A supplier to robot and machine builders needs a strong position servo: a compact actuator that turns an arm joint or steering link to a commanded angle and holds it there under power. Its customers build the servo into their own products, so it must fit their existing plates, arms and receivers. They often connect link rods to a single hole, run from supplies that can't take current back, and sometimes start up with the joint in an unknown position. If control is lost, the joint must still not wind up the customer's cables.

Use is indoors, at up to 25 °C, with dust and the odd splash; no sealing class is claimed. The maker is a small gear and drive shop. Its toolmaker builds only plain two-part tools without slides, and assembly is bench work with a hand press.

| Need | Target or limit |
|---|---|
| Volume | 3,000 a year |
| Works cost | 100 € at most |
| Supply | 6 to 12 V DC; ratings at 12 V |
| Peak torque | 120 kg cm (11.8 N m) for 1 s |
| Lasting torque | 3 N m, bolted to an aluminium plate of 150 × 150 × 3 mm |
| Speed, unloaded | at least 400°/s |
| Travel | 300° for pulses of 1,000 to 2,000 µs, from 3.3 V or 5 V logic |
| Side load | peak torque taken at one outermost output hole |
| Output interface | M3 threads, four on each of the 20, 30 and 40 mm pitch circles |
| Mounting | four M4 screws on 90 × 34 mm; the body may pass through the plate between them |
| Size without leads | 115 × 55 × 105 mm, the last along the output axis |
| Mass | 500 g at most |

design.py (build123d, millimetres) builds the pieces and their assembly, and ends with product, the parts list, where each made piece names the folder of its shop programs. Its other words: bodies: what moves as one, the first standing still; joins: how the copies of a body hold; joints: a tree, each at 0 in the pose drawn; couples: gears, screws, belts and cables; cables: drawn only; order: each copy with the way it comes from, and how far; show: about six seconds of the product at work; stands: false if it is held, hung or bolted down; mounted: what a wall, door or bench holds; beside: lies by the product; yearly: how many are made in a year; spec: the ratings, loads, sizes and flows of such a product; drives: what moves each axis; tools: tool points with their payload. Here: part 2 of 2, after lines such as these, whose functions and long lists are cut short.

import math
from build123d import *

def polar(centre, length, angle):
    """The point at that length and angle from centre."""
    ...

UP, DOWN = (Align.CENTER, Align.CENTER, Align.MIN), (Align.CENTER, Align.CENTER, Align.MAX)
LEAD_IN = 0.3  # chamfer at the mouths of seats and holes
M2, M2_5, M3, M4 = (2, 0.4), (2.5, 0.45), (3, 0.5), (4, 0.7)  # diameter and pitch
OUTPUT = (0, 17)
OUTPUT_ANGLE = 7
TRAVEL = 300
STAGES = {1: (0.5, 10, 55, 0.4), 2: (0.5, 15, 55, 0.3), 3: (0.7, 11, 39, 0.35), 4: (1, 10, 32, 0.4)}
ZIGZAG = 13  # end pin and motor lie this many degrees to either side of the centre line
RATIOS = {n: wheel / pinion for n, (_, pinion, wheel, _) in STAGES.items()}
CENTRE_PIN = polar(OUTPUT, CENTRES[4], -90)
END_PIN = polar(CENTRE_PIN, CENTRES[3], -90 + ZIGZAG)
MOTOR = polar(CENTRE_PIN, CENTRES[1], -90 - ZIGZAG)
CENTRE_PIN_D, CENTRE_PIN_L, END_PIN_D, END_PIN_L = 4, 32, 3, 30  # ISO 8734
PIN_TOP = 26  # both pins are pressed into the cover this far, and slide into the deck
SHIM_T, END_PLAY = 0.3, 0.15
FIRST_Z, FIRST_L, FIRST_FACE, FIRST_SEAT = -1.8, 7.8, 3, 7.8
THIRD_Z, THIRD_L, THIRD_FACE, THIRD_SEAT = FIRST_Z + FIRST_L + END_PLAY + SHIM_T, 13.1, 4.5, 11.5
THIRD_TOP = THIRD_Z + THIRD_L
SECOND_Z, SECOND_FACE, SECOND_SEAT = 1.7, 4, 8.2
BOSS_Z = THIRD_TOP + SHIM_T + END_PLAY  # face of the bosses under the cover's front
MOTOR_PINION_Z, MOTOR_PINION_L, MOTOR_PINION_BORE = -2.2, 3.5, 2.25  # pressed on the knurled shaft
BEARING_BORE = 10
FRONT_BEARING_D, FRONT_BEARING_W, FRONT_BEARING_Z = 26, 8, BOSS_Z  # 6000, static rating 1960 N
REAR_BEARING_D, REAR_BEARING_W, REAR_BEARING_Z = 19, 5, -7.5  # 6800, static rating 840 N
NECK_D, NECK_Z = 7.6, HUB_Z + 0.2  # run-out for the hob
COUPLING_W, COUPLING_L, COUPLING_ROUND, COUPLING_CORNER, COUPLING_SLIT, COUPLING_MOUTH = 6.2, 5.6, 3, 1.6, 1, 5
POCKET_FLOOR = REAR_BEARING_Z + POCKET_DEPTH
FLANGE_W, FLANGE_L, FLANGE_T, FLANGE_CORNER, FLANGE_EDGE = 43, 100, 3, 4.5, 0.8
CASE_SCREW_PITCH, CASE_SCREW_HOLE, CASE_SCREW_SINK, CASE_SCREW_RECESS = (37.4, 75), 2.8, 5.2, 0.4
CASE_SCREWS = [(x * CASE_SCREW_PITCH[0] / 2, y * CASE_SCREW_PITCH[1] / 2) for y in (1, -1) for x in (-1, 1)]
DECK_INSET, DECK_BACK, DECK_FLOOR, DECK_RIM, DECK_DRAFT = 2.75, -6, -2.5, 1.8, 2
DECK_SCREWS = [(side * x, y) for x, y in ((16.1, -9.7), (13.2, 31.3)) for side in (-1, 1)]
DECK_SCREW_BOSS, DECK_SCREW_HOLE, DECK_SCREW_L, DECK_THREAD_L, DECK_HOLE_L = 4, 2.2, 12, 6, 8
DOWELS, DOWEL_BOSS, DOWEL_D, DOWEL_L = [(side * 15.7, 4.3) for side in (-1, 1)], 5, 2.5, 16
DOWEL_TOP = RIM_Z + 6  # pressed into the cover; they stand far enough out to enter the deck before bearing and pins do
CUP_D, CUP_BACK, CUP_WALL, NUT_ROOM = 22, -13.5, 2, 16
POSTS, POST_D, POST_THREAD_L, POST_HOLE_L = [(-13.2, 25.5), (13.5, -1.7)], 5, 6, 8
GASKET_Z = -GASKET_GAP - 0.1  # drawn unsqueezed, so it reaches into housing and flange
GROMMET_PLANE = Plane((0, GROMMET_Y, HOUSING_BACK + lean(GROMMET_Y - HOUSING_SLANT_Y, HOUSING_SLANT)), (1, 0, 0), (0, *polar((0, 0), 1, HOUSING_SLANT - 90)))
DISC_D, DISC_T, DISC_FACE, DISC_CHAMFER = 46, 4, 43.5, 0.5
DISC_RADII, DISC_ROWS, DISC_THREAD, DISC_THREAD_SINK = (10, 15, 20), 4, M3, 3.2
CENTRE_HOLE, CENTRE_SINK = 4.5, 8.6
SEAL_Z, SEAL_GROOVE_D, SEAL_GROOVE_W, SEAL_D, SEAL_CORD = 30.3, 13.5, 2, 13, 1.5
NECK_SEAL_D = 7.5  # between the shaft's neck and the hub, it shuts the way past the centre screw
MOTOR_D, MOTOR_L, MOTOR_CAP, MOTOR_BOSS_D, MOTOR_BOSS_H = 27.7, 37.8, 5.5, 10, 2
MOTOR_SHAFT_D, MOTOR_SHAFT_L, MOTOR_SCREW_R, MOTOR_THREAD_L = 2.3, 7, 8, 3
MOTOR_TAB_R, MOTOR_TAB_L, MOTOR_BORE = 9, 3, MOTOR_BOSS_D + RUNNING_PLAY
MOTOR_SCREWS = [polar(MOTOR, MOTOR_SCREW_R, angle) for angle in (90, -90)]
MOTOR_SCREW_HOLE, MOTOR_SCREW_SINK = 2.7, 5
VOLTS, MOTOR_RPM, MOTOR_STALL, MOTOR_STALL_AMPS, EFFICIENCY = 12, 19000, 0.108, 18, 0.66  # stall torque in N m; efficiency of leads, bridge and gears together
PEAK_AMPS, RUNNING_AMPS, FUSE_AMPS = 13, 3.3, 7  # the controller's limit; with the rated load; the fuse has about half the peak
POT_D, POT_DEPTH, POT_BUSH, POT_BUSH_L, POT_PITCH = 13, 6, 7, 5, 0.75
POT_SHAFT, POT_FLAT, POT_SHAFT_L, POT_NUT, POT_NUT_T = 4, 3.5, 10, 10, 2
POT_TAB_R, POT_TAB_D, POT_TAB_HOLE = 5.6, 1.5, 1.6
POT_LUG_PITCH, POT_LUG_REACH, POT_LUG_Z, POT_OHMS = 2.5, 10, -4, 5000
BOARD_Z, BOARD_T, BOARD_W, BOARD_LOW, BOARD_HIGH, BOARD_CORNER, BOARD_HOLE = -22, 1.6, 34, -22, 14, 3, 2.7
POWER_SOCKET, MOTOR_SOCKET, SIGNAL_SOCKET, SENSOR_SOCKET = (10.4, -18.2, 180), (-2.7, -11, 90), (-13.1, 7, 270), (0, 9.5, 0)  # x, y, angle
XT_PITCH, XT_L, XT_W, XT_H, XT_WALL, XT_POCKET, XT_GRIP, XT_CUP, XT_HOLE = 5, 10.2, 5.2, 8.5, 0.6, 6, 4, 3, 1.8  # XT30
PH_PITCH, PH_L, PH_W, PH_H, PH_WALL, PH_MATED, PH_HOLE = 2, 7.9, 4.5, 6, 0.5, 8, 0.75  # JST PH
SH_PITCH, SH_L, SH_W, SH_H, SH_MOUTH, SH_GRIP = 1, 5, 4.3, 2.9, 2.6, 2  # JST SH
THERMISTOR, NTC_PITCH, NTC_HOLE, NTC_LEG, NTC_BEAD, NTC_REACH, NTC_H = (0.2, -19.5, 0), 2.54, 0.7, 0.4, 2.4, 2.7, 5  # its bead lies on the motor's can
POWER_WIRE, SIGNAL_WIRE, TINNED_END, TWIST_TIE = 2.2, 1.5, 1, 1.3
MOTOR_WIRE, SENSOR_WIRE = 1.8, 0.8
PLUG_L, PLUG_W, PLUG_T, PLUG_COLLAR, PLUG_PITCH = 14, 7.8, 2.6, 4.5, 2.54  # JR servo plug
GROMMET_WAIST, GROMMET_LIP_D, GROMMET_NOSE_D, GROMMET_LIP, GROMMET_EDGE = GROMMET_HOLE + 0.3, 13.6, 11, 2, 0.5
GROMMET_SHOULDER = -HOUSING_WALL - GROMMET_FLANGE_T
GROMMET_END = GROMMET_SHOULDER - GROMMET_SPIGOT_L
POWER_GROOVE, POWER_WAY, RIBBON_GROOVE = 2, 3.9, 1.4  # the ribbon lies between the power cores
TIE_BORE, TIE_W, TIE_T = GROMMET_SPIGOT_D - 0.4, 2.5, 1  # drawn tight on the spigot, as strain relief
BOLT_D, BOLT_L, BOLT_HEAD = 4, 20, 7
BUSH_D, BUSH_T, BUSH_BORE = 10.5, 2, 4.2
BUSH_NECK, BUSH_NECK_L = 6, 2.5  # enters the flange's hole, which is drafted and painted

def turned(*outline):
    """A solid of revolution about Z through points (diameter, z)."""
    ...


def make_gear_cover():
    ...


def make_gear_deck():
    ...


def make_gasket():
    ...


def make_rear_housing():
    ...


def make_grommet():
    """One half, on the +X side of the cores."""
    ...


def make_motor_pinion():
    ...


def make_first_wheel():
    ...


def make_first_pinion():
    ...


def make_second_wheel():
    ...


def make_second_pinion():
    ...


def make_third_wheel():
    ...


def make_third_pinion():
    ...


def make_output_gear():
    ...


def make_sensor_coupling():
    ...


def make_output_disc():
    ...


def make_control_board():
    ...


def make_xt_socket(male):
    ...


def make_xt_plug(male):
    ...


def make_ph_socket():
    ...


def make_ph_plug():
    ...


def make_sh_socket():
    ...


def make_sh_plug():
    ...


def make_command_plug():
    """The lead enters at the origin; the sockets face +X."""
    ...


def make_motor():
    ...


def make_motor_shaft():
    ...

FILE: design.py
def make_motor_capacitor():
    """A ceramic disc that lies on the end cap, a leg on each terminal."""
    with BuildPart() as capacitor:
        with Locations((0, -MOTOR_TAB_R)):
            Cylinder(2.5, 2)
        fillet(capacitor.edges().filter_by(GeomType.CIRCLE), 0.7)
        for side in (-1, 1):
            with BuildLine() as leg:
                FilletPolyline((side, -MOTOR_TAB_R), (side * (MOTOR_TAB_R + 0.45), -MOTOR_TAB_R), (side * (MOTOR_TAB_R + 0.45), 0), radius=3)
            with BuildSketch(Plane.YZ.offset(side)):
                with Locations((-MOTOR_TAB_R, 0)):
                    Circle(0.25)
            sweep(path=leg.wire())
    return capacitor.part


def make_thermistor():
    """A bead on two legs, bent over toward -Y; the board's face lies on z = 0."""
    bead = (0, -NTC_REACH, NTC_H)
    with BuildPart() as thermistor:
        with Locations(bead):
            Sphere(NTC_BEAD / 2)
        for side in (-1, 1):
            foot = (side * NTC_PITCH / 2, 0, -BOARD_T - 0.8)
            with BuildLine() as leg:
                FilletPolyline(foot, (foot[0], 0, NTC_H / 3), (side * NTC_LEG, *bead[1:]), radius=1.5)
            with BuildSketch(Plane(foot)):
                Circle(NTC_LEG / 2)
            sweep(path=leg.wire())
    return thermistor.part


def make_potentiometer():
    with BuildPart() as body:
        Cylinder(POT_D / 2, POT_DEPTH, align=DOWN)
        fillet(body.edges().sort_by(Axis.Z)[0], 0.8)
        Cylinder(POT_BUSH / 2, POT_BUSH_L, align=UP)
        chamfer(body.edges().sort_by(Axis.Z)[-1], LEAD_IN)
        with Locations((POT_TAB_R, 0)):
            Cylinder(POT_TAB_D / 2, 1.2, align=UP)  # keeps the body from turning
        with Locations((0, POT_LUG_REACH / 2, POT_LUG_Z)):
            with GridLocations(POT_LUG_PITCH, 0, 3, 1):
                Box(1.4, POT_LUG_REACH, 0.4)
        with Locations((0, 0, -1.5)):
            Cylinder(POT_SHAFT / 2 + 0.03, POT_BUSH_L + 2, align=UP, mode=Mode.SUBTRACT)
    return body.part


def make_potentiometer_shaft():
    with BuildPart() as shaft:
        add(turned((0, -1.4), (POT_SHAFT, -1.4), (POT_SHAFT, POT_SHAFT_L - LEAD_IN), (POT_SHAFT - 2 * LEAD_IN, POT_SHAFT_L), (0, POT_SHAFT_L)))
        with Locations((0, POT_FLAT, POT_BUSH_L + 0.2)):
            Box(POT_SHAFT, POT_SHAFT, POT_SHAFT_L, align=UP, mode=Mode.SUBTRACT)
    return shaft.part


def make_potentiometer_nut():
    with BuildPart() as nut:
        with BuildSketch():
            RegularPolygon(POT_NUT / 2, 6, major_radius=False)
            Circle(POT_BUSH / 2, mode=Mode.SUBTRACT)
        extrude(amount=POT_NUT_T)
    return nut.part


# ---------------------------------------------------------------- standard parts

def make_ring(bore, outside, width):
    with BuildPart() as ring:
        Cylinder(outside / 2, width, align=UP)
        Cylinder(bore / 2, width, align=UP, mode=Mode.SUBTRACT)
    return ring.part


def make_dowel(d, length):
    """ISO 8734; the lead end stands on z = 0."""
    with BuildPart() as pin:
        add(turned((0, 0), (0.9 * d, 0), (d, 0.16 * d), (d, length), (0, length)))
        fillet(pin.edges().sort_by(Axis.Z)[-1], 0.08 * d)
    return pin.part


def cross_recess(width, depth):
    with BuildPart() as recess:
        Box(width, width / 4.5, depth, align=DOWN)
        Box(width / 4.5, width, depth, align=DOWN)
        Box(width / 2.4, width / 2.4, depth, rotation=(0, 0, 45), align=DOWN)
        add(turned((0, 0), (width, 0), (width / 3, -depth), (0, -depth)), mode=Mode.INTERSECT)
    return recess.part


def make_countersunk_screw(d, length, head):
    """ISO 7046 or DIN 965, cross recess; the head's top lies on z = 0."""
    cone, rim = (head - d) / 2, d / 16
    with BuildPart() as screw:
        add(turned((0, 0), (head, 0), (head, -rim), (d, -rim - cone), (d, 0.12 * d - length), (0.76 * d, -length), (0, -length)))
        add(cross_recess(1.1 * d, 0.55 * d), mode=Mode.SUBTRACT)
    return screw.part


def make_pan_screw(d, length):
    """ISO 7045."""
    with BuildPart() as screw:
        Cylinder(d, 0.84 * d, align=UP)
        fillet(screw.edges().sort_by(Axis.Z)[-1], 0.44 * d)
        add(turned((0, 0), (d, 0), (d, 0.12 * d - length), (0.76 * d, -length), (0, -length)))
        with Locations((0, 0, 0.84 * d)):
            add(cross_recess(1.1 * d, 0.5 * d), mode=Mode.SUBTRACT)
    return screw.part


def make_cap_screw(d, length, head, key):
    """ISO 4762."""
    with BuildPart() as screw:
        add(turned((0, d), (head - 0.2 * d, d), (head, 0.9 * d), (head, 0), (d, 0), (d, 0.12 * d - length), (0.76 * d, -length), (0, -length)))
        with BuildSketch(Plane.XY.offset(d)):
            RegularPolygon(key / 2, 6, major_radius=False)
        extrude(amount=-0.55 * d, mode=Mode.SUBTRACT)
    return screw.part


def make_spring_washer():
    """DIN 127 B, M4."""
    with BuildPart() as washer:
        add(make_ring(4.1, 7.6, 0.9))
        with Locations(Location((3.8, 0, 0.45), (30, 0, 0))):
            Box(3.8, 0.3, 3.6, mode=Mode.SUBTRACT)
    return washer.part


def make_mounting_bush():
    with BuildPart() as bush:
        add(make_ring(BUSH_BORE, BUSH_D, BUSH_T))
        fillet(bush.edges().filter_by(GeomType.CIRCLE).group_by(SortBy.RADIUS)[-1], 0.5)
        add(make_ring(BUSH_BORE, BUSH_NECK, BUSH_T + BUSH_NECK_L))
    return bush.part


def make_o_ring(seat):
    """As stretched over that diameter."""
    with BuildPart() as ring:
        Torus((seat + SEAL_CORD) / 2, SEAL_CORD / 2)
    return ring.part


def make_cable_tie():
    with BuildPart() as tie:
        add(make_ring(TIE_BORE, TIE_BORE + 2 * TIE_T, TIE_W))
        with Locations((TIE_BORE / 2 + 2.2, 0, TIE_W)):
            Box(3.6, 5, 4.7, align=DOWN)  # ratchet head
    return tie.part


# ---------------------------------------------------------------- places

STANCE = Location((0, 0, FLANGE_L / 2), (90, 0, 0))
FLIP = Rot(180, 0, 0)


def at(centre, z, angle=0):
    return STANCE * Location((*centre, z), (0, 0, angle))


def spot(x, y, z):
    return (STANCE * Pos(x, y, z)).position


def meshed(angle, teeth, other_teeth, toward):
    """The angle of a gear that lies in the direction toward from one which stands at angle."""
    return (toward + 180 - 180 / other_teeth + (toward - angle) * teeth / other_teeth) % 360


THIRD_ANGLE = meshed(OUTPUT_ANGLE, STAGES[4][2], STAGES[4][1], -90)
SECOND_ANGLE = meshed(THIRD_ANGLE, STAGES[3][2], STAGES[3][1], -90 + ZIGZAG)
FIRST_ANGLE = meshed(SECOND_ANGLE, STAGES[2][2], STAGES[2][1], 90 + ZIGZAG)
MOTOR_ANGLE = meshed(FIRST_ANGLE, STAGES[1][2], STAGES[1][1], -90 - ZIGZAG)
ON_OUTPUT = at(OUTPUT, 0, OUTPUT_ANGLE)
ON_BOARD = at(OUTPUT, BOARD_Z) * Rot(0, 180, 0)
ON_GROMMET = STANCE * GROMMET_PLANE.location
ON_MOTOR_CAP = at(MOTOR, DECK_BACK - MOTOR_L)
SMALL_HEAD, CENTRE_HEAD = 4.7, 7.5  # ISO 7046 M2.5; DIN 965 M4, whose small head stays under the disc's face


def on_board(socket, height=0):
    x, y, angle = socket
    return ON_BOARD * Location((x, y, BOARD_T + height), (0, 0, angle))


def sunk(face, sink, d, head):
    """Where the top of a countersunk screw's head comes to lie."""
    return face - (sink - head) / 2 + d / 16


# The leads are coiled once in a plane that leans back: u across, v up, w forward, and the twist of the cores about the first
COIL = Location((2, 44, 81), (0, 0, -36)) * Rot(60, 0, 0)
POWER_COIL = [(-8.5, 13, -0.5, -5), (-13.5, 21, 0, 5), (-18, 28.5, 0, 35), (-21.5, 37, 0, 55), (-23, 47, 0.5, 70), (-21, 57.5, 1, 90), (-15.5, 66, 1.5, 90),
              (-8.5, 70.5, 2, 90), (0, 71, 2.5, 90), (9.5, 67, 3, 90), (17.5, 58.5, 3.5, 90), (23, 49, 4, 90), (24, 39, 4.5, 85), (21.5, 29.5, 5, 70), (15.5, 20, 5, 65),
              (8, 13.5, 5.5, 65), (0.5, 10.5, 5.5, 70), (-7, 10, 5.5, 75), (-15, 12, 6, 90), (-21.5, 16.5, 6.5, 90), (-27, 23, 7, 85), (-30.5, 32, 7, 70), (-31.5, 43, 7, 80)]
BLACK_TAIL, RED_TAIL = [(-33, 52, 7), (-36.5, 62, 7), (-40, 70.5, 7)], [(-29.5, 53, 5), (-27.5, 60, 5), (-26.5, 65, 5)]
STRIPPED = 4
SIGNAL_COIL = [(-7, 13.5, -2, 85), (-12, 19.5, -2, 90), (-15, 26, -1, 90), (-18.5, 34.5, 0, 90), (-20.5, 44.5, 0.5, 100), (-18.5, 55, 1, 110),
               (-13.5, 64, 1.5, 110), (-7, 68, 2, 105), (0, 69, 2.5, 100), (8, 65, 3, 90), (15, 57, 3.5, 70), (19.5, 48.5, 4, 55), (20, 39.5, 4.5, 55), (17, 29, 5, 55),
               (11, 20, 5.5, 55), (3.5, 14.5, 5.5, 65), (-4.5, 12.5, 5.5, 80), (-12, 14, 5.5, 85), (-18, 17.5, 4, 70), (-23, 22.5, 2.5, 45), (-30, 26.5, 1.5, 30),
               (-40.5, 30.5, 1, 30), (-51, 34.5, 1, 30), (-58, 38.5, 1, 30)]
TIE_LOOP = [(6.5, 11.5, -3), (2.5, 11, -3), (-3.5, 12, -4), (-6.5, 15.5, -6), (-9.5, 19, -3), (-10, 20.5, 1), (-11.5, 19.5, 5), (-14, 16.5, 8), (-16, 13, 8.5), (-17, 10.5, 6),
            (-16, 11.5, 1), (-12, 13, -6), (-4.5, 11, -6), (1, 10, -4.5), (3.5, 9.5, -3), (5.5, 8, -2)]
ON_PLUG = COIL * Location((-66.5, 41.5, 2), (0, 0, 153)) * Rot(0, -20, 0) * Rot(-30, 0, 0)

# Service loops of 60 mm and more, from the plugs to the grommet: y, z and x in the case, and the ribbon's twist
INSIDE = STANCE * Plane.YZ.location
POWER_LOOPS = {1: [(4.3, -43.4, -6.8), (10.1, -45.2, -7.9), (15.4, -43.7, -11.6), (19.8, -38.7, -15.6), (21.4, -32.2, -15), (19.7, -27.7, -10.3),
                   (16.3, -28.4, -4.5), (14.4, -34.1, -0.7)],
               -1: [(3.8, -43.4, -14.3), (9.5, -45.2, -15.1), (16.1, -44.5, -15.2), (21.8, -39.9, -16.6), (23.5, -32.5, -17.2), (22.1, -26.8, -13.8),
                    (19.9, -25.6, -7.6), (19.5, -29.4, -2)]}
SIGNAL_LOOP = [(20.5, -38.5, 13, 50), (10.5, -45.5, 14, 105), (2, -42.5, 14, 145), (1, -34, 13.5, 165), (8, -28.5, 10.5, 180), (14, -31.5, 4.5, 200)]

LOOSE = Location((-35, 146, 0), (0, 0, -30))
LOOSE_BOLTS = [(10, 17.5, 219), (27, 26, 176), (-16, -1, 112), (-4, -15.5, 18)]
LOOSE_BUSHES = [(-7, 18), (27, 13.5), (14, 0), (-7, -30)]
LOOSE_WASHERS = [(-12.5, 9), (1, 24), (2, -1), (8, -20)]
BOLT_LYING = Pos(0, 0, BOLT_HEAD / 2) * Rot(0, math.degrees(math.atan2((BOLT_HEAD - BOLT_D) / 2, BOLT_L)) - 90, 0)

if __name__ == "__main__":
    centre_shim, end_shim = make_ring(CENTRE_PIN_D + 0.05, 8, SHIM_T), make_ring(END_PIN_D + 0.05, 6, SHIM_T)
    dowel, grommet = make_dowel(DOWEL_D, DOWEL_L), make_grommet()
    deck_screw, board_screw = make_cap_screw(M2[0], DECK_SCREW_L, 3.8, 1.5), make_pan_screw(2.5, 6)
    motor_screw, case_screw = make_countersunk_screw(2.5, 6, SMALL_HEAD), make_countersunk_screw(2.5, 8, SMALL_HEAD)
    bolt, bush, washer = make_cap_screw(BOLT_D, BOLT_L, BOLT_HEAD, 3), make_mounting_bush(), make_spring_washer()
    assembly = Compound(children=[
        STANCE * make_gear_cover(),  # Gear cover-1
        STANCE * make_gear_deck(),  # Gear deck-1
        at((0, 0), GASKET_Z) * make_gasket(),  # Gasket-1
        STANCE * make_rear_housing(),  # Rear housing-1
        ON_OUTPUT * make_output_disc(),  # Output disc-1
        ON_OUTPUT * make_output_gear(),  # Output gear-1
        ON_OUTPUT * Pos(0, 0, POCKET_FLOOR - COUPLING_L) * make_sensor_coupling(),  # Sensor coupling-1
        ON_OUTPUT * Pos(0, 0, SEAL_Z) * make_o_ring(SEAL_GROOVE_D),  # Hub seal-1
        ON_OUTPUT * Pos(0, 0, NECK_Z + SEAL_CORD / 2) * make_o_ring(NECK_D),  # Neck seal-1
        ON_OUTPUT * Pos(0, 0, sunk(DISC_FACE, CENTRE_SINK, 4, CENTRE_HEAD)) * make_countersunk_screw(4, 12, CENTRE_HEAD),  # Centre screw-1
        at(OUTPUT, FRONT_BEARING_Z) * make_ring(BEARING_BORE, 15.1, FRONT_BEARING_W),  # Front bearing inner ring-1
        at(OUTPUT, FRONT_BEARING_Z) * make_ring(15.6, FRONT_BEARING_D, FRONT_BEARING_W),  # Front bearing outer ring-1
        at(OUTPUT, REAR_BEARING_Z) * make_ring(BEARING_BORE, 12.9, REAR_BEARING_W),  # Bearing inner ring-1
        at(OUTPUT, REAR_BEARING_Z) * make_ring(13.4, REAR_BEARING_D, REAR_BEARING_W),  # Bearing outer ring-1
        at(CENTRE_PIN, THIRD_TOP, THIRD_ANGLE) * FLIP * make_third_pinion(),  # Third pinion-1
        at(CENTRE_PIN, THIRD_TOP, THIRD_ANGLE) * FLIP * make_third_wheel(),  # Third wheel-1
        at(END_PIN, SECOND_Z, SECOND_ANGLE) * make_second_pinion(),  # Second pinion-1
        at(END_PIN, SECOND_Z, SECOND_ANGLE) * make_second_wheel(),  # Second wheel-1
        at(CENTRE_PIN, FIRST_Z, FIRST_ANGLE) * make_first_pinion(),  # First pinion-1
        at(CENTRE_PIN, FIRST_Z, FIRST_ANGLE) * make_first_wheel(),  # First wheel-1
        at(MOTOR, MOTOR_PINION_Z, MOTOR_ANGLE) * make_motor_pinion(),  # Motor pinion-1
        at(CENTRE_PIN, PIN_TOP) * FLIP * make_dowel(CENTRE_PIN_D, CENTRE_PIN_L),  # Centre pin-1
        at(END_PIN, PIN_TOP) * FLIP * make_dowel(END_PIN_D, END_PIN_L),  # End pin-1
        *[at(CENTRE_PIN, z) * centre_shim for z in (FIRST_Z - SHIM_T, THIRD_Z - SHIM_T, BOSS_Z - SHIM_T)],  # Centre shim
        *[at(END_PIN, z) * end_shim for z in (SECOND_Z - SHIM_T, BOSS_Z - SHIM_T)],  # End shim
        *[at(centre, DOWEL_TOP - DOWEL_L) * dowel for centre in DOWELS],  # Dowel
        *[at(centre, DECK_BACK) * FLIP * deck_screw for centre in DECK_SCREWS],  # Deck screw
        at(MOTOR, DECK_BACK) * make_motor(),  # Motor-1
        at(MOTOR, DECK_BACK, MOTOR_ANGLE) * make_motor_shaft(),  # Motor shaft-1
        ON_MOTOR_CAP * Pos(0, 0, -1.1) * make_motor_capacitor(),  # Motor capacitor-1
        *[at(centre, sunk(DECK_FLOOR, MOTOR_SCREW_SINK, 2.5, SMALL_HEAD)) * motor_screw for centre in MOTOR_SCREWS],  # Motor screw
        at(OUTPUT, CUP_BACK) * make_potentiometer(),  # Potentiometer-1
        ON_OUTPUT * Pos(0, 0, CUP_BACK) * make_potentiometer_shaft(),  # Potentiometer shaft-1
        at(OUTPUT, CUP_BACK + CUP_WALL) * make_potentiometer_nut(),  # Potentiometer nut-1
        ON_BOARD * make_control_board(),  # Control board-1
        *[at(centre, BOARD_Z - BOARD_T) * FLIP * board_screw for centre in POSTS],  # Board screw
        on_board(POWER_SOCKET) * make_xt_socket(male=True),  # Power socket-1
        on_board(POWER_SOCKET, XT_H) * make_xt_plug(male=False),  # Power plug-1
        on_board(MOTOR_SOCKET) * make_xt_socket(male=False),  # Motor socket-1
        on_board(MOTOR_SOCKET, XT_H) * make_xt_plug(male=True),  # Motor plug-1
        on_board(SIGNAL_SOCKET) * make_ph_socket(),  # Signal socket-1
        on_board(SIGNAL_SOCKET, PH_H) * make_ph_plug(),  # Signal plug-1
        on_board(SENSOR_SOCKET) * make_sh_socket(),  # Sensor socket-1
        on_board(SENSOR_SOCKET) * Pos(0, SH_MOUTH) * make_sh_plug(),  # Sensor plug-1
        on_board(THERMISTOR) * make_thermistor(),  # Thermistor-1
        *[ON_GROMMET * Rot(0, 0, angle) * grommet for angle in (0, 180)],  # Grommet
        ON_GROMMET * Location((0, 0, GROMMET_SHOULDER - TIE_W), (0, 0, -90)) * make_cable_tie(),  # Cable tie-1
        *[at(centre, sunk(FLANGE_T - CASE_SCREW_RECESS, CASE_SCREW_SINK, 2.5, SMALL_HEAD), 15) * case_screw for centre in CASE_SCREWS],  # Case screw
        ON_PLUG * make_command_plug(),  # Command plug-1
        *[LOOSE * Location((x, y, 0), (0, 0, angle)) * BOLT_LYING * bolt for x, y, angle in LOOSE_BOLTS],  # Mounting screw
        *[LOOSE * Pos(x, y, BUSH_T + BUSH_NECK_L) * FLIP * bush for x, y in LOOSE_BUSHES],  # Mounting bush
        *[LOOSE * Pos(x, y) * washer for x, y in LOOSE_WASHERS],  # Spring washer
    ])


# ---------------------------------------------------------------- leads

def rounded(vector):
    return [round(v, 2) for v in vector]


def point(frame, place, way=None):
    """A point of a lead, given in that frame, with its direction where a plug or the grommet sets it."""
    return (frame * Pos(*place)).position, way and (frame * Pos(*way)).position - frame.position


def lead(d, finish, points):
    """A cable through points; where no direction is set, it heads from the point before to the point after."""
    places = [place for place, _ in points]
    ways = [way or places[min(k + 1, len(places) - 1)] - places[max(k - 1, 0)] for k, (_, way) in enumerate(points)]
    return {"d": d, "finish": finish, "through": [["frame", rounded(place), rounded(way.normalized())] for place, way in zip(places, ways)]}


def core(frame, path, apart):
    """The core that lies this far from the path."""
    points = []
    for k, (u, v, w, twist) in enumerate(path):
        before, after = path[max(k - 1, 0)], path[min(k + 1, len(path) - 1)]
        across, behind = polar((0, 0), apart, twist)
        points.append(point(frame, (*polar((u, v), across, math.degrees(math.atan2(after[1] - before[1], after[0] - before[0])) + 90), w - behind)))
    return points


def through_grommet(y):
    return [point(ON_GROMMET, (0, y, z), (0, 0, 1)) for z in (GROMMET_END, GROMMET_LIP)]

def power_lead(pole, finish, tail):
    """pole: 1 plus, -1 minus. The insulated lead, and its tinned end."""
    cup = point(on_board(POWER_SOCKET, XT_H + XT_GRIP), (pole * XT_PITCH / 2, 0, XT_CUP - 1), (0, -1, 1))
    inside = [point(INSIDE, place) for place in POWER_LOOPS[pole]]
    outside = core(COIL, POWER_COIL, POWER_WIRE * (pole > 0)) + [point(COIL, place) for place in tail]
    end, way = outside[-1][0], (outside[-1][0] - outside[-2][0]).normalized()
    return [lead(POWER_WIRE, finish, [cup, *inside, *through_grommet(pole * POWER_WAY), *outside]),
            lead(TINNED_END, "tin", [(end, way), (end + way * STRIPPED, way)])]


def signal_lead(k, finish):
    """k: -1 the pulse, 0 the middle core, 1 ground."""
    start = point(on_board(SIGNAL_SOCKET, PH_MATED), (-k * PH_PITCH, 0, 0), (0, 0, 1))
    end = point(ON_PLUG, (0, k * PLUG_PITCH * 0.8, 0), (1, 0, 0))
    inside, outside = core(INSIDE, SIGNAL_LOOP, k * SIGNAL_WIRE), core(COIL, SIGNAL_COIL, (k + 1) * SIGNAL_WIRE)
    return lead(SIGNAL_WIRE, finish, [start, *inside, *through_grommet(k * SIGNAL_WIRE), *outside, end])


def motor_lead(pole, finish):
    """From the motor's plug round the rear bearing to a terminal."""
    top, level = on_board(MOTOR_SOCKET, XT_H + XT_GRIP), DECK_BACK - MOTOR_L - MOTOR_TAB_L / 2
    tab = point(STANCE, (MOTOR[0] + pole * MOTOR_TAB_R, MOTOR[1] + 1.4, level), (0, -1, 0))
    between = point(STANCE, (5.5, 0, level)) if pole > 0 else point(STANCE, (-4, -5, level))
    return lead(MOTOR_WIRE, finish, [point(top, (pole * XT_PITCH / 2, 0, XT_CUP), (-0.7, 0.4 * pole, 1)), between, tab])


def sensor_lead(k, finish):
    """From a lug of the potentiometer round the board's upper edge."""
    plug = point(on_board(SENSOR_SOCKET), (-k * SH_PITCH, SH_MOUTH + SH_GRIP, SH_H / 2), (0, -1, 0))
    lug = point(at(OUTPUT, CUP_BACK), (k * POT_LUG_PITCH, POT_LUG_REACH, POT_LUG_Z), (0, 1, 0))
    return lead(SENSOR_WIRE, finish, [lug, point(STANCE, (k * 1.8, 31.3, -17), (0, 1, 0)), point(STANCE, (k * 1.5, 35.4, -21), (0, 0, -1)), plug])


# ---------------------------------------------------------------- product

AXIS, FRONT, BACK = [0, -1, 0], [0, -1, 0], [0, 1, 0]
RATIO = math.prod(RATIOS.values())
PEAK_TORQUE, RUNNING_TORQUE = (round(MOTOR_STALL * amps / MOTOR_STALL_AMPS * RATIO * EFFICIENCY, 1) for amps in (PEAK_AMPS, RUNNING_AMPS))
MOTOR_NAME = f"brushed DC motor 380, closed can, class F, {VOLTS} V, {MOTOR_RPM} rpm, stall {MOTOR_STALL} N m at {MOTOR_STALL_AMPS} A, knurled shaft {MOTOR_SHAFT_D} x {MOTOR_SHAFT_L}"
POT_NAME = f"servo potentiometer {POT_D} mm, {POT_OHMS // 1000}k linear, 340 degrees, D shaft {POT_SHAFT}, M{POT_BUSH}"


def made(folder, material, finish):
    return {"folder": folder, "material": material, "finish": finish}


def bought(name, material, finish, grams, *threads, **more):
    return {"bought": name, "material": material, "finish": finish, "grams": grams, **({"threads": list(threads)} if threads else {}), **more}


def thread(male, d, pitch, start, end, x=0, y=0):
    return {"male": male, "d": d, "pitch": pitch, "from": [x, y, start], "to": [x, y, end]}


def hinge(name, body, centre, **more):
    return {"name": name, "type": "hinge", "on": "frame", "moves": body, "at": rounded(spot(*centre, 0)), "axis": AXIS, **more}


def put(way, travel, *copies):
    return {"put": list(copies), "from": way, "travel": travel}


def group(name, first, *steps):
    return {"group": name, "steps": [{"put": [first]}, *steps]}


GROMMET_IN = rounded(point(ON_GROMMET, (0, 0, 0), (0, 0, -1))[1])
HARDWARE = [f"{name}-{k}" for name in ("Mounting screw", "Mounting bush", "Spring washer") for k in range(1, 5)]
GEAR_STEEL = "case-hardening steel 16MnCr5"

product = {
    "name": "High-torque robot servo, 120 kg cm",
    "yearly": 3000,
    "pieces": {
        "Gear cover": made("gear_cover", "aluminium A380", "gloss black paint"),
        "Gear deck": made("gear_deck", "aluminium A380", "aluminium"),
        "Gasket": made("gasket", "foam", "#8f4a32 rubber"),  # closed-cell silicone sponge
        "Rear housing": made("rear_housing", "ABS", "#e2e2e0 plastic"),
        "Grommet": made("grommet", "rubber EPDM", "black rubber"),
        "Output disc": made("output_disc", "aluminium 7075-T6", "polished aluminium"),
        "Output gear": made("output_gear", GEAR_STEEL, "steel"),
        "Sensor coupling": made("sensor_coupling", "acetal (POM)", "white plastic"),
        "Third pinion": made("third_pinion", GEAR_STEEL, "steel"),
        "Third wheel": made("third_wheel", GEAR_STEEL, "steel"),
        "Second pinion": made("second_pinion", GEAR_STEEL, "steel"),
        "Second wheel": made("second_wheel", "alloy steel 42CrMo4", "steel"),
        "First pinion": made("first_pinion", GEAR_STEEL, "steel"),
        "First wheel": made("first_wheel", "brass C360", "brass"),
        "Motor pinion": made("motor_pinion", "alloy steel 42CrMo4", "steel"),
        "Control board": made("control_board", "FR4", "green"),
        "Front bearing inner ring": {"bought": "BEARING 6000"},  # balls, cage and shields count with the outer ring
        "Front bearing outer ring": {"bought": "BEARING 6000"},
        "Bearing inner ring": {"bought": "BEARING 6800"},
        "Bearing outer ring": {"bought": "BEARING 6800"},
        "Hub seal": {"bought": f"ORING {SEAL_D}x{SEAL_CORD}", "material": "rubber NBR", "finish": "black rubber"},
        "Neck seal": {"bought": f"ORING {NECK_SEAL_D}x{SEAL_CORD}", "material": "rubber NBR", "finish": "black rubber"},
        "Centre pin": bought("hardened dowel pin 4 m6 x 32, steel, ISO 8734", "hardened steel, 60 HRC", "ground steel", 3.1),
        "End pin": bought("hardened dowel pin 3 m6 x 30, steel, ISO 8734", "hardened steel, 60 HRC", "ground steel", 1.7),
        "Dowel": bought("hardened dowel pin 2.5 m6 x 16, steel, ISO 8734", "hardened steel, 60 HRC", "ground steel", 0.6),
        "Centre shim": bought("shim ring 4 x 8 x 0.3, steel, DIN 988", "steel strip, cold rolled", "steel", 0.09),
        "End shim": bought("shim ring 3 x 6 x 0.3, steel, DIN 988", "steel strip, cold rolled", "steel", 0.05),
        "Deck screw": {"bought": f"ISO4762 M2x{DECK_SCREW_L} with threadlocker"},
        "Board screw": {"bought": "ISO7045 M2.5x6 with threadlocker"},
        "Centre screw": bought(f"countersunk screw DIN 965 M4 x 12, head {CENTRE_HEAD}, cross recess, with threadlocker", "steel", "nickel", 1.3, thread(True, 4, 0.7, -2, -12)),
        "Motor screw": bought("countersunk screw ISO 7046 M2.5 x 6, cross recess, with threadlocker", "steel", "zinc steel", 0.3, thread(True, 2.5, 0.45, -1.3, -6)),
        "Case screw": bought("countersunk thread-forming screw for plastics 2.5 x 8, cross recess", "steel", "blackened steel", 0.3, thread(True, 2.5, -1.1, -1.3, -8)),
        "Motor": bought(MOTOR_NAME, "steel", "zinc steel", 70.2, *(thread(False, 2.5, 0.45, 0, -MOTOR_THREAD_L, y=y) for y in (MOTOR_SCREW_R, -MOTOR_SCREW_R))),
        "Motor shaft": bought(MOTOR_NAME, "steel", "steel", 0.4),
        "Motor capacitor": bought("ceramic disc capacitor 100 nF 50 V", "ceramic", "#c88a3c plastic", 0.2),
        "Thermistor": bought("NTC thermistor 10k, epoxy bead 2.4, radial leads, to 125 C", "epoxy", "black plastic", 0.05),
        "Potentiometer": bought(POT_NAME, "zinc steel", "#2f7d4a plastic", 4, thread(True, POT_BUSH, POT_PITCH, 1, POT_BUSH_L)),
        "Potentiometer shaft": bought(POT_NAME, "brass", "brass", 1.1),
        "Potentiometer nut": bought("thin panel nut M7x0.75, hexagon 10, 2 thick, brass, with threadlocker", "brass", "nickel", 0.8, thread(False, POT_BUSH, POT_PITCH, 0, POT_NUT_T)),
        "Power socket": bought("XT30UPB-M keyed board connector, 2 poles, 15 A", "PA6 and brass", "yellow plastic", 0.9),
        "Power plug": bought("XT30U-F keyed cable plug, 2 poles, 15 A", "PA6 and brass", "yellow plastic", 1),
        "Motor socket": bought("XT30UPB-F keyed board connector, 2 poles, 15 A", "PA6 and brass", "yellow plastic", 0.9),
        "Motor plug": bought("XT30U-M keyed cable plug, 2 poles, 15 A", "PA6 and brass", "yellow plastic", 1),
        "Signal socket": bought("JST B3B-PH-K keyed board connector, 3 poles, 2 A", "PA6 and brass", "white plastic", 0.2),
        "Signal plug": bought("JST PHR-3 keyed cable plug, 3 poles, 2 A", "PA6 and brass", "white plastic", 0.2),
        "Sensor socket": bought("JST SM03B-SRSS keyed board connector, 3 poles, 1 A", "PA6 and brass", "white plastic", 0.1),
        "Sensor plug": bought("JST SHR-03V keyed cable plug, 3 poles, 1 A", "PA6 and brass", "white plastic", 0.1),
        "Command plug": bought("JR servo plug, 3 poles at 2.54 mm, 3 A", "PBT and brass", "#26282a plastic", 0.5),
        "Cable tie": bought("cable tie 2.5 x 100, nylon, 80 N", "pa66", "natural white nylon", 0.3, flexible=True),
        "Mounting screw": {"bought": f"ISO4762 M{BOLT_D}x{BOLT_L}", "finish": "blackened steel"},
        "Mounting bush": bought("shoulder bush for M4, glass-filled nylon, 10.5 x 6 x 4.5", "PA6-GF30", "black plastic", 0.26),
        "Spring washer": bought("spring lock washer M4, DIN 127 B, 4.1 x 7.6 x 0.9", "zinc steel", "zinc steel", 0.19),
    },
    "bodies": {
        "frame": ["Gear cover-1"],
        "output": ["Output gear-1", "Output disc-1", "Centre screw-1", "Hub seal-1", "Neck seal-1", "Sensor coupling-1",
                   "Potentiometer shaft-1", "Bearing inner ring-1", "Front bearing inner ring-1"],
        "third gear": ["Third pinion-1", "Third wheel-1"],
        "second gear": ["Second pinion-1", "Second wheel-1"],
        "first gear": ["First pinion-1", "First wheel-1"],
        "rotor": ["Motor shaft-1", "Motor pinion-1"],
    },
    "joins": [
        *[[f"{n} wheel-1", f"{n} pinion-1", "press"] for n in ("First", "Second", "Third")],  # on a spline, whose play retaining compound fills
        ["Motor pinion-1", "Motor shaft-1", "press"],  # on a knurl, which is drawn plain
        *[[copy, "Output gear-1", "press"] for copy in ("Bearing inner ring-1", "Front bearing inner ring-1")],  # j5, each up to its shoulder; the journals are drawn at their nominal size
        *[[copy, "Gear cover-1", "press"] for copy in ("Centre pin-1", "End pin-1", "Dowel-1", "Dowel-2", "Front bearing outer ring-1")],
        *[[f"Grommet-{k}", "Rear housing-1", "press"] for k in (1, 2)],  # buttoned in: the waist is squeezed, and lip and flange hold it
        *[["Cable tie-1", f"Grommet-{k}", "clamp"] for k in (1, 2)],
        ["Motor capacitor-1", "Motor-1", "solder"],
        ["Thermistor-1", "Control board-1", "solder"],
        *[[f"{n} socket-1", "Control board-1", "solder"] for n in ("Power", "Motor", "Signal", "Sensor")],
        *[[f"{n} plug-1", f"{n} socket-1", "press"] for n in ("Power", "Motor", "Signal", "Sensor")],  # plugged in, and pulled by hand
    ],
    # Teeth, pins, shims and the hub's seal have grease; the motor's face, the saddle, the thermistor and the deck's lip have thermal paste. Neither is a piece
    "joints": [
        # The range is the controller's; the dog meets the deck's lug 5 degrees past each end, and the potentiometer's track ends 20 past
        hinge("output", "output", OUTPUT, range=[-TRAVEL / 2 - OUTPUT_ANGLE, TRAVEL / 2 - OUTPUT_ANGLE]),
        hinge("third gear", "third gear", CENTRE_PIN),
        hinge("second gear", "second gear", END_PIN),
        hinge("first gear", "first gear", CENTRE_PIN),
        hinge("rotor", "rotor", MOTOR),
    ],
    "couples": [
        {"follows": "third gear", "drive": "output", "ratio": -RATIOS[4], "between": ["Third pinion-1", "Output gear-1"]},
        {"follows": "second gear", "drive": "third gear", "ratio": -RATIOS[3], "between": ["Second pinion-1", "Third wheel-1"]},
        {"follows": "first gear", "drive": "second gear", "ratio": -RATIOS[2], "between": ["First pinion-1", "Second wheel-1"]},
        {"follows": "rotor", "drive": "first gear", "ratio": -RATIOS[1], "between": ["Motor pinion-1", "First wheel-1"]},
    ],
    "drives": [{"joint": "output", "by": ["Motor-1", "Motor shaft-1"], "rated": RUNNING_TORQUE, "peak": PEAK_TORQUE,
                "speed": round(MOTOR_RPM * 6 / RATIO), "brake": False}],
    # On the disc's outer holes it holds this load for good, and stalls at 60 kg
    "tools": [{"on": "Output disc-1", "at": rounded(point(ON_OUTPUT, (DISC_RADII[-1], 0, DISC_FACE))[0]), "payload_kg": 12}],
    # Rails
    #   VIN   6 to 12 V from the user's switched supply, 3.3 A running, 13 A at the most: red and black leads, 18 AWG, to J1 (XT30, 15 A),
    #         then the slow 7 A fuse F1 and the suppressor D1. It feeds the bridge and the high sides' gate driver U3.
    #   +5V   from the board's regulator U2, 20 mA: controller U1, shunt amplifier U4, the low sides' gates, potentiometer and thermistor.
    # Loads and inputs
    #   Motor           bridge Q1 to Q4 (30 V, 35 A or more), rectifying in step: two 18 AWG leads from J2 (XT30).
    #                   U1 reads shunt R1 through U4 in each pulse. It allows 13 A for a second, then 3.5 A, which still drives the rated load,
    #                   and ramps the speed down before each end of travel. In reset, and without a command, both low sides brake the motor.
    #                   They also do so while VIN is over 13.5 V, so that braking heats the winding, not D1, on a supply that takes no current back.
    #   Thermistor      on the motor's can, to U1. Running at the rated load, 40 W go in and 20 W are lost; they leave through the motor's face,
    #                   the saddle, the deck's lip and the flange. On an aluminium bracket of 150 x 150 x 3 the can then reaches about 80 C and
    #                   the winding 140 C. From 85 C at the can U1 lowers the current.
    #   Potentiometer   +5V, wiper and ground: three leads to J4; the wiper reaches U1's converter through 1k and 100 nF.
    #                   At the first test U1 creeps to both stops and stores their readings, which sets its zero.
    #   Command         1000 to 2000 us pulses: orange to J3.3, brown (ground) to J3.1; the red core ends on J3.2, apart from both rails.
    #                   The pulse reaches U1 inverted, through the transistor Q5, which takes 3.3 V and 5 V logic.
    #   There is no holding brake, fan or stop button: the user's stop cuts VIN.
    "cables": [
        *power_lead(1, "#c8242c plastic", RED_TAIL),
        *power_lead(-1, "#202022 plastic", BLACK_TAIL),
        *[signal_lead(k, finish) for k, finish in ((-1, "#f0a030 plastic"), (0, "#d83028 plastic"), (1, "#5a3630 plastic"))],
        motor_lead(1, "red plastic"),
        motor_lead(-1, "black plastic"),
        *[sensor_lead(k, finish) for k, finish in ((-1, "red plastic"), (0, "yellow plastic"), (1, "black plastic"))],
        lead(TWIST_TIE, "#202022 plastic", [point(COIL, place) for place in TIE_LOOP]),
    ],
    "order": [
        {"put": ["Gear cover-1"]},  # dome down in a nest; the train is built in it
        put(BACK, 35, "Front bearing outer ring-1", "Front bearing inner ring-1"),  # the ram bears on the outer ring
        put(BACK, 35, "Centre pin-1", "End pin-1"),
        put(BACK, 15, "Dowel-1", "Dowel-2"),
        put(BACK, 35, "Centre shim-3", "End shim-2"),
        group("third gear", "Third pinion-1", put(FRONT, 10, "Third wheel-1")),
        put(BACK, 40, "@third gear"),
        put(BACK, 55, "Output gear-1"),  # turned into mesh, then pressed; a tube through the seal's bore backs the inner ring
        put(BACK, 50, "Centre shim-2"),
        group("second gear", "Second pinion-1", put(BACK, 10, "Second wheel-1")),
        put(BACK, 65, "@second gear"),
        put(BACK, 55, "End shim-1"),
        group("first gear", "First pinion-1", put(BACK, 10, "First wheel-1")),
        put(BACK, 65, "@first gear"),
        put(BACK, 65, "Centre shim-1"),
        put(BACK, 65, "Bearing outer ring-1", "Bearing inner ring-1"),  # the ram bears on the inner ring, and the shaft's end stands on the anvil
        put(BACK, 75, "Sensor coupling-1"),
        {"group": "motor", "steps": [{"put": ["Motor-1", "Motor shaft-1"]}, put(FRONT, 10, "Motor pinion-1"), put(BACK, 10, "Motor capacitor-1")]},
        group("deck", "Gear deck-1", put(BACK, 25, "Potentiometer-1", "Potentiometer shaft-1"), put(FRONT, 22, "Potentiometer nut-1"),
              put(BACK, 35, "@motor"), put(FRONT, 25, "Motor screw-1", "Motor screw-2")),
        put(BACK, 90, "@deck"),  # it slides over dowels, pins and rear bearing, with no press
        put(BACK, 55, *[f"Deck screw-{k}" for k in range(1, 5)]),
        group("board", "Control board-1", put(BACK, 10, "Power socket-1", "Motor socket-1", "Signal socket-1", "Sensor socket-1", "Thermistor-1")),
        put(BACK, 55, "@board"),
        put(BACK, 70, "Board screw-1", "Board screw-2"),
        put([0, 0, 1], 25, "Sensor plug-1"),
        put(BACK, 80, "Motor plug-1"),
        put(BACK, 115, "Gasket-1"),
        group("grommet", "Grommet-1", put([-1, 0, 0], 10, "Grommet-2"), put(GROMMET_IN, 10, "Cable tie-1")),  # closed round the finished leads
        group("housing", "Rear housing-1", put(GROMMET_IN, 75, "@grommet")),
        put(BACK, 80, "Power plug-1", "Signal plug-1"),  # their service loops reach out of the open housing
        put(BACK, 130, "@housing"),
        put(FRONT, 155, *[f"Case screw-{k}" for k in range(1, 5)]),
        put(FRONT, 145, "Neck seal-1"),
        group("disc", "Output disc-1", put(BACK, 10, "Hub seal-1")),
        put(FRONT, 160, "@disc"),
        put(FRONT, 180, "Centre screw-1"),
        put(rounded(point(ON_PLUG, (0, 0, 0), (1, 0, 0))[1]), 20, "Command plug-1"),  # it comes on its lead
        *[put([0, 0, 1], 20, copy) for copy in HARDWARE[:4]],
        put([0, 0, 1], 20, *HARDWARE[4:]),
    ],
    "show": [
        {"move": {"output": TRAVEL / 2 - OUTPUT_ANGLE}, "seconds": 1.2},
        {"move": {"output": -TRAVEL / 2 - OUTPUT_ANGLE}, "seconds": 2},
        {"move": {"output": -60}, "seconds": 0.8},
        {"move": {"output": 60}, "seconds": 1},
        {"move": {"output": 0}, "seconds": 1},
    ],
    "stands": False,
    "mounted": ["Gear cover-1"],
    "beside": HARDWARE,
    "spec": {
        "grams": 400,
        "volts": VOLTS,
        "watts": round(VOLTS * RUNNING_AMPS),
        "mates": [["Output disc-1", f"PCD {2 * radius}"] for radius in DISC_RADII],
        "loads": [{"joint": "output", "newton_metres": PEAK_TORQUE}],
    },
}
